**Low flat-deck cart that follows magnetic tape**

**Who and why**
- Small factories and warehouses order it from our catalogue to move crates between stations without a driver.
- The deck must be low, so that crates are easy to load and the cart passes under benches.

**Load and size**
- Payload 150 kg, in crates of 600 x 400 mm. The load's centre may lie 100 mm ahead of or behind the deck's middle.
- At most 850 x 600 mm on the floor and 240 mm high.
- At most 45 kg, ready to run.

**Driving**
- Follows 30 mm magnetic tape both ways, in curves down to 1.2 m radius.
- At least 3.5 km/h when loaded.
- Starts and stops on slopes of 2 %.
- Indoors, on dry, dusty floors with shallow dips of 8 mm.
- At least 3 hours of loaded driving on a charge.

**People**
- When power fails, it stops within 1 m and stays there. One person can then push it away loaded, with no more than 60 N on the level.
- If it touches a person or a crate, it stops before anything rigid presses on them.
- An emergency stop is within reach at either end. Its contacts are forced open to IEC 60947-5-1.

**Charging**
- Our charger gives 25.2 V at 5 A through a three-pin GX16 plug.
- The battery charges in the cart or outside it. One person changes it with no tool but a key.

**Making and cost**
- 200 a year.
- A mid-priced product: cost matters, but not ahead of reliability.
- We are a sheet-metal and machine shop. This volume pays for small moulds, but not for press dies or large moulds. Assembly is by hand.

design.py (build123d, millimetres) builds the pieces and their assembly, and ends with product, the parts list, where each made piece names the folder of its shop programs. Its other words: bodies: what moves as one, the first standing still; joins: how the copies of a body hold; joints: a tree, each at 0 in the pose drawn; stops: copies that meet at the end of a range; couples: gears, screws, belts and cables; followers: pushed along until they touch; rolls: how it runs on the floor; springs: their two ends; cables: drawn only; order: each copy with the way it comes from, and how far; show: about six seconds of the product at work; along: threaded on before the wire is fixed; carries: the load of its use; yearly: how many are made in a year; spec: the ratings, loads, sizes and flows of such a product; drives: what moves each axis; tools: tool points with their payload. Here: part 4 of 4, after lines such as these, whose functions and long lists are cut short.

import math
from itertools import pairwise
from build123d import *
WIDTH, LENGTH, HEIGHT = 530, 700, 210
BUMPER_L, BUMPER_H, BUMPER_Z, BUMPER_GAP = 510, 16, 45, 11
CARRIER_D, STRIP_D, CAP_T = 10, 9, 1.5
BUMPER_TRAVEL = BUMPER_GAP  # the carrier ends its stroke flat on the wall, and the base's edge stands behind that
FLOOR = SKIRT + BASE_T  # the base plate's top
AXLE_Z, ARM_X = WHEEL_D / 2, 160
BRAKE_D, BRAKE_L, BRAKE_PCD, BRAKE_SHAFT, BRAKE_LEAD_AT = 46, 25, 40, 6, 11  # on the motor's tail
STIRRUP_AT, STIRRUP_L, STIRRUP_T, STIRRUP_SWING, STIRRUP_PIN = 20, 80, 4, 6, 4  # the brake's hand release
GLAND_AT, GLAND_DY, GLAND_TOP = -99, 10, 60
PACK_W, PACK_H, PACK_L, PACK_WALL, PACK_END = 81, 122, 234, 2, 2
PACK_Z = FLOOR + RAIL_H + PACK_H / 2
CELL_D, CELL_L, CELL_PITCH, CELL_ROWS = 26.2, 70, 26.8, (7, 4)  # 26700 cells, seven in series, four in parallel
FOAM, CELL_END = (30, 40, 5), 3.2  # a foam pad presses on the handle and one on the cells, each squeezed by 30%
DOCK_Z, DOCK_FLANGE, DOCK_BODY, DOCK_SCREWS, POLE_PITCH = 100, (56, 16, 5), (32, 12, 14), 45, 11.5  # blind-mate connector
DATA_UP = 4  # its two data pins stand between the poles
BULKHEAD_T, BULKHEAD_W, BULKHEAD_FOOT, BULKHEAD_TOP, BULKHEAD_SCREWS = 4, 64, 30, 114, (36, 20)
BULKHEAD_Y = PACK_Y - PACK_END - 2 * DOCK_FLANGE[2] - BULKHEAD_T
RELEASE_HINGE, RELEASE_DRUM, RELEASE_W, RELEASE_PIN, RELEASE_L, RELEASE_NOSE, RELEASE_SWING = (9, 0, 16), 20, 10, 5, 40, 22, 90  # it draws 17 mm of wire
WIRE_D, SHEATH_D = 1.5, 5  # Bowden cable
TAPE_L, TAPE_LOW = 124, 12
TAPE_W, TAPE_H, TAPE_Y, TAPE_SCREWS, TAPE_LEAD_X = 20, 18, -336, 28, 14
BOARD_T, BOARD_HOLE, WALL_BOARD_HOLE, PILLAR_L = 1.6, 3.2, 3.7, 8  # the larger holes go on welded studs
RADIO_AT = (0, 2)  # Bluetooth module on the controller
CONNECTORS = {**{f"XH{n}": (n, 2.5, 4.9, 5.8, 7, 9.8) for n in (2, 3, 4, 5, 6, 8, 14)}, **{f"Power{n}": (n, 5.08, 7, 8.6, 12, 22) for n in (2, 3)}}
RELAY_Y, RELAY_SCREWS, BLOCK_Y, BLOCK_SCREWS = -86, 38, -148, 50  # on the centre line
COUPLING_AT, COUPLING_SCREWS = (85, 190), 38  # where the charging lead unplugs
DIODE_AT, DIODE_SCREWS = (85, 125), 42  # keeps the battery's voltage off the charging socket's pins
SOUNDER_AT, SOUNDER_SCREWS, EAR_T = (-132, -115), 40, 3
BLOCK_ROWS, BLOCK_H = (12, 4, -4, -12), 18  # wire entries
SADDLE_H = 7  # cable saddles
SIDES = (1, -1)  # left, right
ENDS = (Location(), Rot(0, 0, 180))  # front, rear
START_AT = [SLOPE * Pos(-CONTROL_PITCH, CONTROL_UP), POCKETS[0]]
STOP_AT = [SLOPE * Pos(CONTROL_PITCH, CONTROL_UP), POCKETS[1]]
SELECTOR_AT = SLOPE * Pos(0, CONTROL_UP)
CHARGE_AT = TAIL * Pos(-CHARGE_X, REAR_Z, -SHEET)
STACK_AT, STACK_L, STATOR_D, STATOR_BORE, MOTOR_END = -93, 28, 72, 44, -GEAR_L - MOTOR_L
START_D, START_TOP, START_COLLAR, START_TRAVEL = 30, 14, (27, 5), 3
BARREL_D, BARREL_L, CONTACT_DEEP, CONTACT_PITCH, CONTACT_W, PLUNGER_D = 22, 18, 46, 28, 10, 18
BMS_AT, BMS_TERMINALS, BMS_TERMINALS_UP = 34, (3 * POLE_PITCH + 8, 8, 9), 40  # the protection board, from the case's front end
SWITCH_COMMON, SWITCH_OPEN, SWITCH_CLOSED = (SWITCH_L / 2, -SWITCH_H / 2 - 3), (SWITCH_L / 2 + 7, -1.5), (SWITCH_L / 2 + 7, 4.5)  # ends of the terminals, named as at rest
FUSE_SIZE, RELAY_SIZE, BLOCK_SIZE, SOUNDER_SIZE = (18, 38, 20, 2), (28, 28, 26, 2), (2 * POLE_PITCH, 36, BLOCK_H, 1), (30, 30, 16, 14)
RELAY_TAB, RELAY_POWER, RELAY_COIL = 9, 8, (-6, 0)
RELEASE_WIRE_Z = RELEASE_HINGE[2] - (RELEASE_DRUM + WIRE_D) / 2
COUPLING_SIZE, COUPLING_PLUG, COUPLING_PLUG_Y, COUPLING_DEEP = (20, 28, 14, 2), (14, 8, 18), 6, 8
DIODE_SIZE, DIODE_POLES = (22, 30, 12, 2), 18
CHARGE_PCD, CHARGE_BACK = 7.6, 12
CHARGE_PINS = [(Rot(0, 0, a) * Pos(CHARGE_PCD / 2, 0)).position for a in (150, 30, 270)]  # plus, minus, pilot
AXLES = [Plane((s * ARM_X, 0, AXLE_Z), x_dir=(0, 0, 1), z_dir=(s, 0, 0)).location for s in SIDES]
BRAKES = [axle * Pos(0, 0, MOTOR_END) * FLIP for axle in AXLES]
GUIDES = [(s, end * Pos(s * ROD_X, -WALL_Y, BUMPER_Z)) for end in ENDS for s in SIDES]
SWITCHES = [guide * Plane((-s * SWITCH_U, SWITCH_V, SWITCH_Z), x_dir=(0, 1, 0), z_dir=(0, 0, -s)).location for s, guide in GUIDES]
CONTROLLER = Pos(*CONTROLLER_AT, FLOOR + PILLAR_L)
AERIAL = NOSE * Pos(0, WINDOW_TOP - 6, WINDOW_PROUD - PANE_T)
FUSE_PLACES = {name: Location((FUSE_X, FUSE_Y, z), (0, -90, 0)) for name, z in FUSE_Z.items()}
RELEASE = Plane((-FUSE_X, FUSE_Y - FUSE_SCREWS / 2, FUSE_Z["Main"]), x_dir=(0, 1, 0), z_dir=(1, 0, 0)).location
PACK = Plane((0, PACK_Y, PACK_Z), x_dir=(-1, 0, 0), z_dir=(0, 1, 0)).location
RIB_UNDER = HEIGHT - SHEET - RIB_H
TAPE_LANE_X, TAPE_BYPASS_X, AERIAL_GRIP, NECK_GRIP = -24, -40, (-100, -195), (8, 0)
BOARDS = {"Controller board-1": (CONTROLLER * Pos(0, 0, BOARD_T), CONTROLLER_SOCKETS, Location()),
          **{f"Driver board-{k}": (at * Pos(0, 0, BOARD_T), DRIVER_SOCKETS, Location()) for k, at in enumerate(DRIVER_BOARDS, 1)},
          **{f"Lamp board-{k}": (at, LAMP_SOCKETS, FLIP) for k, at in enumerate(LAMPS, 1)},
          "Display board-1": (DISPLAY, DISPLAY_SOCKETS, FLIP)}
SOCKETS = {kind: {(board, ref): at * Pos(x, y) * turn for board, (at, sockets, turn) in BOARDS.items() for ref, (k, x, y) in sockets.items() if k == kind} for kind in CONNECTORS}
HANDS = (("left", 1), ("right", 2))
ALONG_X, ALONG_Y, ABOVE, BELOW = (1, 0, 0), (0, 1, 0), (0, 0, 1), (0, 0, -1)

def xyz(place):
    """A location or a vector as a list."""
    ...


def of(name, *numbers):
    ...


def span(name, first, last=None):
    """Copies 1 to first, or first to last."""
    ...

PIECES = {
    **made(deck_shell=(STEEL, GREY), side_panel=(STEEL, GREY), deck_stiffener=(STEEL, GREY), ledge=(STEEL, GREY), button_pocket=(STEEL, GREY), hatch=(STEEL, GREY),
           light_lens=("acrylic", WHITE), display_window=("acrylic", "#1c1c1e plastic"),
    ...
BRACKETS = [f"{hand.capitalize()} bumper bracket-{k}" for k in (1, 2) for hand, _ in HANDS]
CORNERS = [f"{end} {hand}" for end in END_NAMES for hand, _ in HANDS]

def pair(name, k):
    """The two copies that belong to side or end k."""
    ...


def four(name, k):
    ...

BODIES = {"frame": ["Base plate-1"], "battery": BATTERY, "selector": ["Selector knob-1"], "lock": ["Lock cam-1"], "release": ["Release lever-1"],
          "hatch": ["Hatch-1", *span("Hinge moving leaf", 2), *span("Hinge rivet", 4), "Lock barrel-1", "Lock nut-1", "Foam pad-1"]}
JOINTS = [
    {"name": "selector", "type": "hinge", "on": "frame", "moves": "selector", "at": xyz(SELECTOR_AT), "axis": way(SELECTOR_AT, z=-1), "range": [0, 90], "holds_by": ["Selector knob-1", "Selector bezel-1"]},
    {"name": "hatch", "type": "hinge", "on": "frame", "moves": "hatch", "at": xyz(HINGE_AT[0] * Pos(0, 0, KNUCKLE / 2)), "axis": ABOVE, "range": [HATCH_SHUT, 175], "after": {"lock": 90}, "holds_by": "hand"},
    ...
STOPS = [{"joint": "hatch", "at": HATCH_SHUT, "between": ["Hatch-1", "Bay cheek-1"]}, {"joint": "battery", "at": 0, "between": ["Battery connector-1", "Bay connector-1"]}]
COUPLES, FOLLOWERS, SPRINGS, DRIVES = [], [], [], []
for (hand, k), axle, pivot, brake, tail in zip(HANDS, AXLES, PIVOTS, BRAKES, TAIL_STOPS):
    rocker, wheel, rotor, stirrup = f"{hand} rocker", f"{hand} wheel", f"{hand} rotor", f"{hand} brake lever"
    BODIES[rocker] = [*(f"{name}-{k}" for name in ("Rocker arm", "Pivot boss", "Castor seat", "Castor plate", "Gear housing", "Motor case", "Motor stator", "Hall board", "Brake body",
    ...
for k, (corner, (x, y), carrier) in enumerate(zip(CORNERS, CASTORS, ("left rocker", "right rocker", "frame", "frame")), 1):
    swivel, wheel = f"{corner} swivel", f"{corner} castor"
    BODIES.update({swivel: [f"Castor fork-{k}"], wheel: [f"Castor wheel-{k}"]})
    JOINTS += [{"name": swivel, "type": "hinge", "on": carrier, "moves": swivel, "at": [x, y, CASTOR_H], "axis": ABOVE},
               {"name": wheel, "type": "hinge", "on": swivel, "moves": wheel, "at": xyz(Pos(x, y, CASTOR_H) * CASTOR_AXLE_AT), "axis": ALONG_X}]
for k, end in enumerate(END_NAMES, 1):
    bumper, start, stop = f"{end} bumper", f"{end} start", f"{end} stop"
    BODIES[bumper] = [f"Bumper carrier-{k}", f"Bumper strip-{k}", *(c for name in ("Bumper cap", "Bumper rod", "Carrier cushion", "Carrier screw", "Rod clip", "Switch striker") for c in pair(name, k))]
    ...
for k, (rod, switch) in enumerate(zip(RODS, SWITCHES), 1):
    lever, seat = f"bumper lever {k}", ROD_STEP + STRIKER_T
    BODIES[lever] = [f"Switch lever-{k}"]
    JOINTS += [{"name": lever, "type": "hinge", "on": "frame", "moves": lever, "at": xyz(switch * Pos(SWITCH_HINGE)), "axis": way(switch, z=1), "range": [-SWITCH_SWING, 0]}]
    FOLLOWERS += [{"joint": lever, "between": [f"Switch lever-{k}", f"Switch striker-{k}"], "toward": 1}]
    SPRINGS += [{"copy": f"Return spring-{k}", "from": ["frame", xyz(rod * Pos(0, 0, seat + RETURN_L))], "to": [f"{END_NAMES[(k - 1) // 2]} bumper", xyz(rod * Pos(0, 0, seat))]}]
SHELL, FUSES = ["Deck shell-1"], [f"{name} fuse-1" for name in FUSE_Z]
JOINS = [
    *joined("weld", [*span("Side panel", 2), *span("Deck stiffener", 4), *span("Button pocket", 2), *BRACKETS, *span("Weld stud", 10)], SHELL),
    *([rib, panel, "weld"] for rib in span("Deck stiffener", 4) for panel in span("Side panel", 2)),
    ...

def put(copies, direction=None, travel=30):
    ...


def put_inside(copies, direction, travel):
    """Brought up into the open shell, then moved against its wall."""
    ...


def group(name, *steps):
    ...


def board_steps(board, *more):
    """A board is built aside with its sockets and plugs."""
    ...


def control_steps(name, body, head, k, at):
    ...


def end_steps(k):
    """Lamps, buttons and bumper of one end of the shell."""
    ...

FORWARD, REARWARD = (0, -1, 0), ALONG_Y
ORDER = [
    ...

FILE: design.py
    *(step for board in ("Controller board-1", "Driver board-1", "Driver board-2") for step in (board_steps(board), put(f"@{board}", ABOVE))), put(span("Board screw", 11, 24), ABOVE),
    put(["Power relay-1", "Distribution block-1", "Sounder-1", "Coupling socket-1", "Blocking diode-1"], ABOVE, 40), put(span("Fitting screw", 7, 16), ABOVE, 40), put("Coupling plug-1", ABOVE),
    group("fuses", put("Fuse bracket-1"), put(span("Fuse nut", 6), ALONG_X, 10), put(span("Fuse holder", 3), (-1, 0, 0)), put(span("Fitting screw", 17, 22), (-1, 0, 0)), put(FUSES, (-1, 0, 0))),
    group("brake release", put("Fuse bracket-2"), put(span("Fuse nut", 7, 8), (-1, 0, 0), 10), put(["Release base-1", "Release lever-1"], ALONG_X), put(span("Fitting screw", 23, 24), ALONG_X)),
    put("@fuses", ABOVE, 60), put("@brake release", ABOVE, 60), put(span("Bracket screw", 23, 26), ABOVE),
    group("battery front", put("Battery front plate-1"), put("Battery connector-1", FORWARD), put(span("Connector screw", 2), REARWARD, 20)),
    group("cells", put("Cell block-1"), put("Protection board-1", FORWARD, 60), put("@battery front", FORWARD)),  # wired in the open, and then pushed into the case
    group("battery rear", put("Battery rear plate-1"), put("Battery handle-1", REARWARD), put(pair("Fitting screw", 3), FORWARD, 20), put("Foam pad-2", FORWARD, 10)),
    group("battery pack", put("Battery case-1"), put("@cells", FORWARD, PACK_L + 10), put(four("Case screw", 1), FORWARD, 15),
          put("@battery rear", REARWARD), put(four("Case screw", 2), REARWARD, 15)),
    put("@battery pack", REARWARD, 300),
    *(group(f"ledge {k}", put(f"Ledge-{k}"), put(four("Ledge nut", k), ABOVE, 10)) for k in (1, 2)),
    group("battery hatch", put("Hatch-1"), put("Lock barrel-1", REARWARD), put("Lock nut-1", FORWARD), put("Lock cam-1", FORWARD), put("Foam pad-1", FORWARD, 10)),
    group("shell", put(SHELL), put(span("Deck stiffener", 4), BELOW), put("Side panel-1", ALONG_X), put("Side panel-2", (-1, 0, 0)), put(["@ledge 1"], BELOW), put(["@ledge 2"], BELOW),
          put_inside(span("Button pocket", 2), FORWARD, 20), put(BRACKETS, BELOW, 40), put(of("Weld stud", 1, 2, 3, 4, 9, 10), REARWARD, 50), put(span("Weld stud", 5, 8), FORWARD, 50),
          put("Display window-1", REARWARD, 10), put("Aerial-1", REARWARD, 10), board_steps("Display board-1"), put("@Display board-1", REARWARD, 20), put(span("Board screw", 9, 10), REARWARD, 15),
          *end_steps(1), *end_steps(2), *control_steps("Selector", "bezel", "knob", 1, SELECTOR_AT),
          put_inside("Charging socket-1", FORWARD, 60), put("Charging socket nut-1", REARWARD, 20), put(span("Cable saddle", 10), BELOW),
          put("@battery hatch", FORWARD), *(put([f"Hinge fixed leaf-{k}", f"Hinge moving leaf-{k}"], REARWARD) for k in (1, 2)), put(span("Hinge rivet", 8), REARWARD, 15)),
    put("@shell", ABOVE, 200), put(span("Shell screw", 8), BELOW),
]

# ---- Electrics
# Battery 22.4 V (25.2 V full), 18.4 Ah: cells -> protection board (40 A, thermistor) -> blind-mate connector -> main fuse 30 A.
#   The protection board counts the charge, and tells it through the connector's data pins (RS485) to controller J13.
# Drive rail, 22.4 V, 2 x 6 A, 2 x 15 A peak: main fuse -> power relay 40 A -> distribution block -> J1 and the 15 A fuse of each driver; 4 and 2.5 mm2.
#   Each motor: phases from its driver's J2 (3 x 1.5 mm2), Hall sensors from J3, brake (0.3 A) from J5.
#   Driver J4 <- controller J3 and J4 (logic rail, safe rail, RS485, ready, permit, and the brake's state).
#   In service the drivers brake into the battery, with the current measured both ways; if the bus rises over 27 V they let go and the brakes close.
# Logic rail, 22.4 V, 1.5 A: main fuse -> logic fuse 3 A -> controller J1, fuse 2 A -> display J1 and J2 -> selector and back -> 5 V 2.5 A -> 3.3 V 0.5 A.
# Stop chain, 22.4 V, 30 mA, fuse 0.25 A: both stop buttons (lamp J3) and the four bumper switches (lamp J2), forced open and in series, feed a relay on the controller
#   that holds itself and is set only by a start button. Behind it lies the safe rail: both brakes, both drivers' gate supplies and the power relay's coil (controller J2).
#   As the chain opens, a gate takes the permit away, without software: the bridges block, the drive rail opens and the brakes bite within 15 ms. The relay then cuts the safe rail too.
#   A second channel reads each bumper switch's other contact and each stop button's second one, and drops the relay by its coil's return.
#   The controller starts only if both channels agree, the relay has dropped and each of a brake's two switches holds it shut alone.
#   The safe rail also charges the drivers' capacitors through 100 ohms; the controller closes the power relay when they are full.
# Backing off: the start buttons are fed behind the stop buttons and ahead of the bumper switches. While one is held, the cart creeps away from the bumper that is pressed.
#   Without power, the lever in the battery bay opens both brakes.
# Start buttons (lamp J3), infrared sensors and light strips: lamp J1 <- controller J7 to J10, 5 V. Tape sensors: J5 and J6, 22.4 V, RS485; south-up patches of tape mark the stations.
#   On the controller, TVS arrays clamp the RS485 lines at J5, J6 and J13.
# Charge bars: display J1 <- J11. Sounder: J12, 15 mA. Aerial: the radio module's U.FL socket. The 433 MHz receiver for J14 is an option and isn't fitted.
# Charging, 25.2 V 5 A: socket -> coupling -> blocking diode -> charge fuse 7.5 A -> the connector's third pole, and its minus -> protection board; 1.5 mm2.
#   The charger's plug joins the pilot pin (-> controller J13) to minus, which drops the safe rail: the cart can't drive while it is plugged in.
# Each lead from the shell has a loop, so that the shell lifts 180 mm before they are unplugged. The cells' sense wires are left out
RED, BLACK, SHEATH = "red rubber", "black rubber", "grey rubber"
LOOM_Z, LANE_Z = RIB_UNDER - SADDLE_H, FLOOR + SADDLE_H + 2


def cable(d, finish, *corners, body="frame", leaves=None, radius=None):
    """Straight runs between corners, bent at radius, or at 3.6 diameters; leaves is the body that holds its first end."""
    corners = [Vector(c) for c in corners]
    ways = [(b - a).normalized() for a, b in pairwise(corners)]
    points = [(corners[0], ways[0])]
    for corner, (before, after) in zip(corners[1:], pairwise(ways)):
        back = (radius or 3.6 * d) * math.tan(math.radians(before.get_angle(after)) / 2)
        points += [(corner - before * back, before), (corner + after * back, after)] if back > 0.3 else []
    points.append((corners[-1], ways[-1]))
    return {"d": d, "finish": finish, "through": [[leaves if leaves and k < 2 else body, xyz(p), xyz(w)] for k, (p, w) in enumerate(points)]}


def lead(board, ref, pin=0):
    """Where a wire leaves a plug; pin counts pitches from its middle."""
    kind = BOARDS[board][1][ref][0]
    _, pitch, _, _, _, top = CONNECTORS[kind]
    return (SOCKETS[kind][board, ref] * Pos(pin * pitch, 0, top)).position


def at_z(p, z):
    return (Vector(p).X, Vector(p).Y, z)


def at_y(p, y):
    return (Vector(p).X, y, Vector(p).Z)


def arch(a, b, z):
    return a, at_z(a, z), at_z(b, z), b


def between_brakes(aside, top):
    """The thin leads' way along the base: through the saddle under the Bowden wire, past the relay, and up behind the controller."""
    neck, lane = NECK_GRIP[0] + aside, aside - TAPE_LANE_X
    return (neck, 22, LANE_Z), (neck, -26, LANE_Z), (lane, -44, LANE_Z), (lane, -172, LANE_Z), (lane, -172, top)


def pole(k, up=0):
    """Minus, plus and charge on the back of the bay's connector."""
    return Vector(k * POLE_PITCH, BULKHEAD_Y + BULKHEAD_T - DOCK_BODY[2], DOCK_Z + up)


def entry(sign, row):
    return Vector(sign * POLE_PITCH / 2, BLOCK_Y + BLOCK_ROWS[row], FLOOR + BLOCK_H - 1)


def terminal(at, x, sign, depth=CONTACT_DEEP - 2):
    return (at * Pos(x, sign * CONTACT_PITCH / 2, -depth)).position


def fuse_end(name, across, end=-1):
    """Where a wire enters a fuse holder: at its front end, or at its rear."""
    return (FUSE_PLACES[name] * Pos(across * FUSE_SIZE[0] / 4, end * FUSE_SIZE[1] / 2, 12)).position


def in_pack(x, y, z):
    return (PACK * Pos(x, y, z)).position


MAIN, DISPLAY_BOARD = "Controller board-1", "Display board-1"
MAIN_IN, MAIN_OUT, CHARGE_OUT, CHARGE_IN, LOGIC_OUT = (fuse_end(name, across) for name, across in (("Main", 1), ("Main", -1), ("Charge", 1), ("Charge", -1), ("Logic", 0)))
LINK = [fuse_end(name, 0, 1) for name in ("Main", "Logic")]
COUPLING_TOP, COUPLING_WAYS = Vector(*COUPLING_AT, FLOOR + COUPLING_SIZE[2]), (4, -4, 0)
CHARGE_PLUS, CHARGE_MINUS, PILOT = (COUPLING_TOP + (x, -9, 0) for x in COUPLING_WAYS)
DIODE_IN, DIODE_OUT = (Vector(*DIODE_AT, FLOOR + DIODE_SIZE[2] - 1) + (0, s * DIODE_POLES / 2, 0) for s in SIDES)
RELAY_IN, RELAY_OUT, COIL = (Vector(x, RELAY_Y + y, FLOOR + RELAY_SIZE[2] + RELAY_TAB) for x, y in ((0, RELAY_POWER), (0, -RELAY_POWER), RELAY_COIL))
TAPE_LEADS = [(end * Pos(TAPE_LEAD_X, TAPE_Y, TAPE_LOW + TAPE_H + 5)).position for end in ENDS]
AERIAL_LEAD, RADIO_LEAD = (AERIAL * Pos(-10, 0, -0.8)).position, (CONTROLLER * Pos(RADIO_AT[0] - 6, RADIO_AT[1] - 6, BOARD_T)).position
DISPLAY_LEAD, PILOT_PIN = lead(DISPLAY_BOARD, "J1"), lead(MAIN, "J13")
CABLES = [
    *(cable(d, finish, *(in_pack(-k * POLE_PITCH, y, z) for y, z in ((BMS_TERMINALS_UP - BMS_TERMINALS[1] / 2, BMS_AT - 6), (up + DOCK_Z - PACK_Z, BMS_AT - 6),
                                                                    (up + DOCK_Z - PACK_Z, DOCK_BODY[2] - PACK_END))), body="battery")
      for d, finish, k, up in ((4, BLACK, -1, 0), (4, RED, 0, 0), (4, RED, 1, 0), (3, SHEATH, 0.5, DATA_UP))),
    *(cable(4, finish, *(in_pack(s * 25, s * CELL_PITCH / 2, z) for z in (BMS_AT + BOARD_T, PACK_L - CELL_END - CELL_ROWS[0] * CELL_PITCH + 0.3)), body="battery")
      for s, finish in zip(SIDES, (RED, BLACK))),
    cable(4, RED, pole(0), at_y(pole(0), 18), (0, 18, MAIN_IN.Z), at_y(MAIN_IN, 44), MAIN_IN),
    cable(4, RED, MAIN_OUT, at_y(MAIN_OUT, 46), (14, 28, MAIN_OUT.Z), (14, -20, MAIN_OUT.Z), at_z(RELAY_IN, MAIN_OUT.Z), RELAY_IN),
    cable(4, RED, *arch(RELAY_OUT, entry(1, 0), 93)),
    cable(4, BLACK, pole(-1), at_y(pole(-1), RELAY_Y - 10), at_z(entry(-1, 0), DOCK_Z), entry(-1, 0)),
    *(cable(3.5, finish, *arch(entry(sign, row), lead(f"Driver board-{k}", "J1", -sign / 2), z))
      for k, finish, sign, row, z in ((1, RED, 1, 1, 88), (1, BLACK, -1, 2, 96), (2, RED, 1, 3, 94), (2, BLACK, -1, 1, 86))),
    cable(2.6, RED, LINK[0], *(p + (0, 14, 0) for p in LINK), LINK[1]),
    cable(1.8, RED, LOGIC_OUT, at_y(LOGIC_OUT, 46), (24, 40, LOGIC_OUT.Z), (24, 40, LANE_Z), *between_brakes(-2, 84), at_z(lead(MAIN, "J1", -1), 84), lead(MAIN, "J1", -1)),
    cable(2.6, RED, *arch(CHARGE_PLUS, DIODE_IN, 68)),
    cable(2.6, RED, DIODE_OUT, at_z(DIODE_OUT, CHARGE_IN.Z), at_y(CHARGE_IN, 145), CHARGE_IN),
    cable(2.6, RED, CHARGE_OUT, at_y(CHARGE_OUT, 46), (34, 22, DOCK_Z), at_y(pole(1), 22), pole(1)),
    cable(2.6, BLACK, CHARGE_MINUS, at_z(CHARGE_MINUS, 78), (74, 150, 78), (74, 60, 78), (74, 60, 146), (74, 38, 146), (-POLE_PITCH, 8, 146), at_y(pole(-1, 4), 8), pole(-1, 4)),
    cable(1.6, BLACK, PILOT, at_z(PILOT, 84), (79, 150, 84), (79, 70, 84), (79, 70, LANE_Z), (40, 58, LANE_Z), (40, 35, LANE_Z), (23, 35, LANE_Z), *between_brakes(2, 84),
          (26, -226, 84), (PILOT_PIN.X, -226, 84), at_z(PILOT_PIN, 84), PILOT_PIN),
    cable(3, SHEATH, pole(0.5, DATA_UP), at_y(pole(0.5, DATA_UP), -20), (22, -50, 112), (22, -222, 112), at_z(lead(MAIN, "J13", -1.5), 112), lead(MAIN, "J13", -1.5)),
    cable(1.8, BLACK, *arch(entry(-1, 3), lead(MAIN, "J1"), 72)),
    cable(3, SHEATH, *arch(COIL, lead(MAIN, "J2"), 107)),
    *(cable(4, SHEATH, *arch(lead(f"Driver board-{k}", "J4"), lead(MAIN, ref), 76)) for k, ref in ((1, "J3"), (2, "J4"))),
    *(cable(d, BLACK, *arch((s * (ARM_X + GLAND_AT), y, AXLE_Z + STATOR_D / 2 - 2), lead(f"Driver board-{k}", ref), z), leaves=f"{hand} rocker")
      for (hand, k), s in zip(HANDS, SIDES) for d, y, ref, z in ((6, -GLAND_DY, "J2", 152), (4, GLAND_DY, "J3", 165))),
    *(cable(3, SHEATH, *arch((axle * Pos(BRAKE_D / 2, 0, MOTOR_END - BRAKE_LEAD_AT)).position, lead(f"Driver board-{k}", "J5"), 135), leaves=f"{hand} rocker") for (hand, k), axle in zip(HANDS, AXLES)),
    cable(3.5, BLACK, TAPE_LEADS[0], at_z(TAPE_LEADS[0], 50), (TAPE_LEAD_X, -309, 50), (TAPE_LEAD_X, -309, 78), at_z(lead(MAIN, "J5"), 78), lead(MAIN, "J5")),
    cable(3.5, BLACK, TAPE_LEADS[1], at_z(TAPE_LEADS[1], LANE_Z), (-TAPE_LEAD_X, 70, LANE_Z), (TAPE_BYPASS_X, 70, LANE_Z), (TAPE_BYPASS_X, 38, LANE_Z), (-8, 38, LANE_Z), (-8, -26, LANE_Z), (TAPE_LANE_X, -44, LANE_Z),
          (TAPE_LANE_X, -172, LANE_Z), (TAPE_LANE_X, -172, 82), at_z(lead(MAIN, "J6"), 82), lead(MAIN, "J6")),
    cable(4, SHEATH, lead(MAIN, "J11"), at_z(lead(MAIN, "J11"), 92), (-30, -215, 92), (-30, -215, 150), (-30, -255, 150), (-30, -255, DISPLAY_LEAD.Z), at_y(DISPLAY_LEAD, -300), DISPLAY_LEAD),
    cable(2.5, BLACK, *arch((SOUNDER_AT[0] + 8, SOUNDER_AT[1], FLOOR + SOUNDER_SIZE[2]), lead(MAIN, "J12"), 108)),
    cable(1.2, BLACK, AERIAL_LEAD, at_y(AERIAL_LEAD, -180), *((AERIAL_GRIP[0], y, z) for y, z in ((-180, AERIAL_LEAD.Z), (-180, LANE_Z), (-212, LANE_Z), (-212, 66))), at_z(RADIO_LEAD, 66), RADIO_LEAD),
]
for k, ref in ((1, "J7"), (2, "J8")):  # a loop round the post, and a saddle on the first stiffener
    start, end = lead(MAIN, ref), lead(f"Lamp board-{k}", "J1")
    loop = [(end.X, y, z) for y, z in ((-160, LOOM_Z), (-280, LOOM_Z), (-280, end.Z))]
    CABLES += [cable(6, SHEATH, start, at_z(start, 100), *((math.copysign(134, end.X), y, 100) for y in (-272, -160)), *loop, end)]
for k, ref in ((3, "J9"), (4, "J10")):
    start, end = lead(MAIN, ref), lead(f"Lamp board-{k}", "J1")
    loop = (math.copysign(165, start.X), -125, 0)
    CABLES += [cable(6, SHEATH, start, at_z(start, 128), at_z(loop, 128), at_z(loop, LOOM_Z), (start.X, -125, LOOM_Z), (start.X, 254, LOOM_Z),
                     (start.X, 282, 173), (end.X, 282, 173), at_y(end, 282), end)]
# Each pole of a control: its place across the block, and its two pins
ONE_POLE, TWO_POLES = [(0, -1.5, 0.5)], [(CONTACT_W / 2, -1.5, 0.5), (-CONTACT_W / 2, -0.5, 1.5)]
for at, board, poles in ((STOP_AT[0], "Lamp board-1", TWO_POLES), (START_AT[0], "Lamp board-2", ONE_POLE), (START_AT[1], "Lamp board-3", ONE_POLE), (STOP_AT[1], "Lamp board-4", TWO_POLES)):
    for n, (x, *pins) in enumerate(poles):
        ends = sorted((lead(board, "J3", pin) for pin in pins), key=lambda p: abs(p.X - at.position.X))
        for sign, finish, reach, end in zip((-1, 1), (BLACK, RED), (15 + 3 * n, 24 + 3 * n), ends):
            bend = terminal(at, x, sign, CONTACT_DEEP + reach)
            drop = [(end.X, bend.Y, bend.Z)] if abs(bend.Z - end.Z) > 25 and abs(bend.X - end.X) > 15 else []
            CABLES += [cable(1.6, finish, terminal(at, x, sign), bend, *drop, at_y(end, bend.Y), end)]
for sign, finish, reach, end in ((-1, BLACK, 14, lead(DISPLAY_BOARD, "J2", -0.5)), (1, RED, 22, lead(DISPLAY_BOARD, "J2", 0.5))):
    CABLES += [cable(1.6, finish, terminal(SELECTOR_AT, 0, sign), terminal(SELECTOR_AT, 0, sign, CONTACT_DEEP + reach), at_y(end, end.Y + reach + 4), end)]
for k, (switch, (s, guide)) in enumerate(zip(SWITCHES, GUIDES), 1):  # up behind the bracket
    for pin, finish, tab, deep, high in ((-1, RED, SWITCH_COMMON, 48, 112), (0, SHEATH, SWITCH_OPEN, 50, 115), (1, BLACK, SWITCH_CLOSED, 52, 118)):
        start, end, y = (switch * Pos(tab)).position, lead(f"Lamp board-{k}", "J2", pin), (guide * Pos(0, deep)).position.Y
        CABLES += [cable(1.6, finish, start, at_y(start, y), (start.X, y, high + 1), (end.X, y, high + 1), at_y(end, y), end)]
# The brake release. The sheath ends on the right brake's lever and the wire on the left one's, so that both are drawn inward with the same force
EYES = [(brake * Pos(STIRRUP_L, 0, STIRRUP_AT - STIRRUP_T / 2)).position for brake in BRAKES]
SHEATH_SEAT, DRUM = ((RELEASE * Pos(x, 0, RELEASE_WIRE_Z)).position for x in (-RELEASE_NOSE, RELEASE_HINGE[0]))
BOWDEN = cable(SHEATH_D, BLACK, EYES[1], (-100, 0, EYES[1].Z), (-100, 100, EYES[1].Z), at_y(SHEATH_SEAT, 170), SHEATH_SEAT, leaves="right brake lever", radius=10 * SHEATH_D)
CABLES += [BOWDEN, {"d": WIRE_D, "finish": "stainless steel", "through": [["left brake lever", xyz(EYES[0]), [-1, 0, 0]], *BOWDEN["through"], ["release", xyz(DRUM), ALONG_Y]]}]

for pin, x, d, finish in zip(CHARGE_PINS, COUPLING_WAYS, (2.6, 2.6, 1.6), (RED, BLACK, BLACK)):
    start, end = (CHARGE_AT * Pos(pin - (0, 0, CHARGE_BACK))).position, COUPLING_TOP + (x, COUPLING_PLUG_Y, COUPLING_PLUG[2] - COUPLING_DEEP)
    loop = [(end.X, y, z) for y, z in ((275, LOOM_Z), (50, LOOM_Z), (50, 160), (220, 160), (220, 125), (160, 125), (160, 98), (end.Y, 98))]
    CABLES += [cable(d, finish, start, at_y(start, 310), *loop, end)]

product = {
    "name": "Magnetic-tape AGV, 150 kg",
    "yearly": 200,
    "pieces": PIECES, "bodies": BODIES, "joins": JOINS, "joints": JOINTS, "stops": STOPS, "couples": COUPLES, "followers": FOLLOWERS, "springs": SPRINGS,
    "drives": DRIVES, "cables": CABLES, "order": ORDER,
    "rolls": {"along": FORWARD, "wheels": [*([f"{hand} wheel", f"Tyre-{k}"] for hand, k in HANDS), *([f"{corner} castor", f"Castor wheel-{k}"] for k, corner in enumerate(CORNERS, 1))]},
    "tools": [{"on": "Deck shell-1", "at": [0, 0, HEIGHT], "payload_kg": 150}],
    "carries": [{"on": SHELL, "newtons": 1470}],  # through the stiffeners into the posts, and through the side panels into the ledges
    "show": [{"move": {"selector": 90}, "seconds": 0.4}, {"light": True, "move": {"front start": START_TRAVEL}, "seconds": 0.3}, {"move": {"front start": 0}, "seconds": 0.2},
             {"move": {"roll": 500}, "seconds": 1.8}, {"move": {"front bumper": BUMPER_TRAVEL}, "seconds": 0.3},
             {"move": {"front start": START_TRAVEL}, "seconds": 0.3}, {"move": {"front bumper": 0, **{f"{corner} swivel": 180 for corner in CORNERS}}, "seconds": 0.6},
             {"move": {"front start": 0}, "seconds": 0.2}, {"move": {"roll": 0}, "seconds": 1.8}],
    "spec": {"size": [WIDTH, LENGTH + 2 * (BUMPER_GAP + CARRIER_D + STRIP_D), HEIGHT], "grams": 40000, "volts": 22.4, "watts": 305},
}
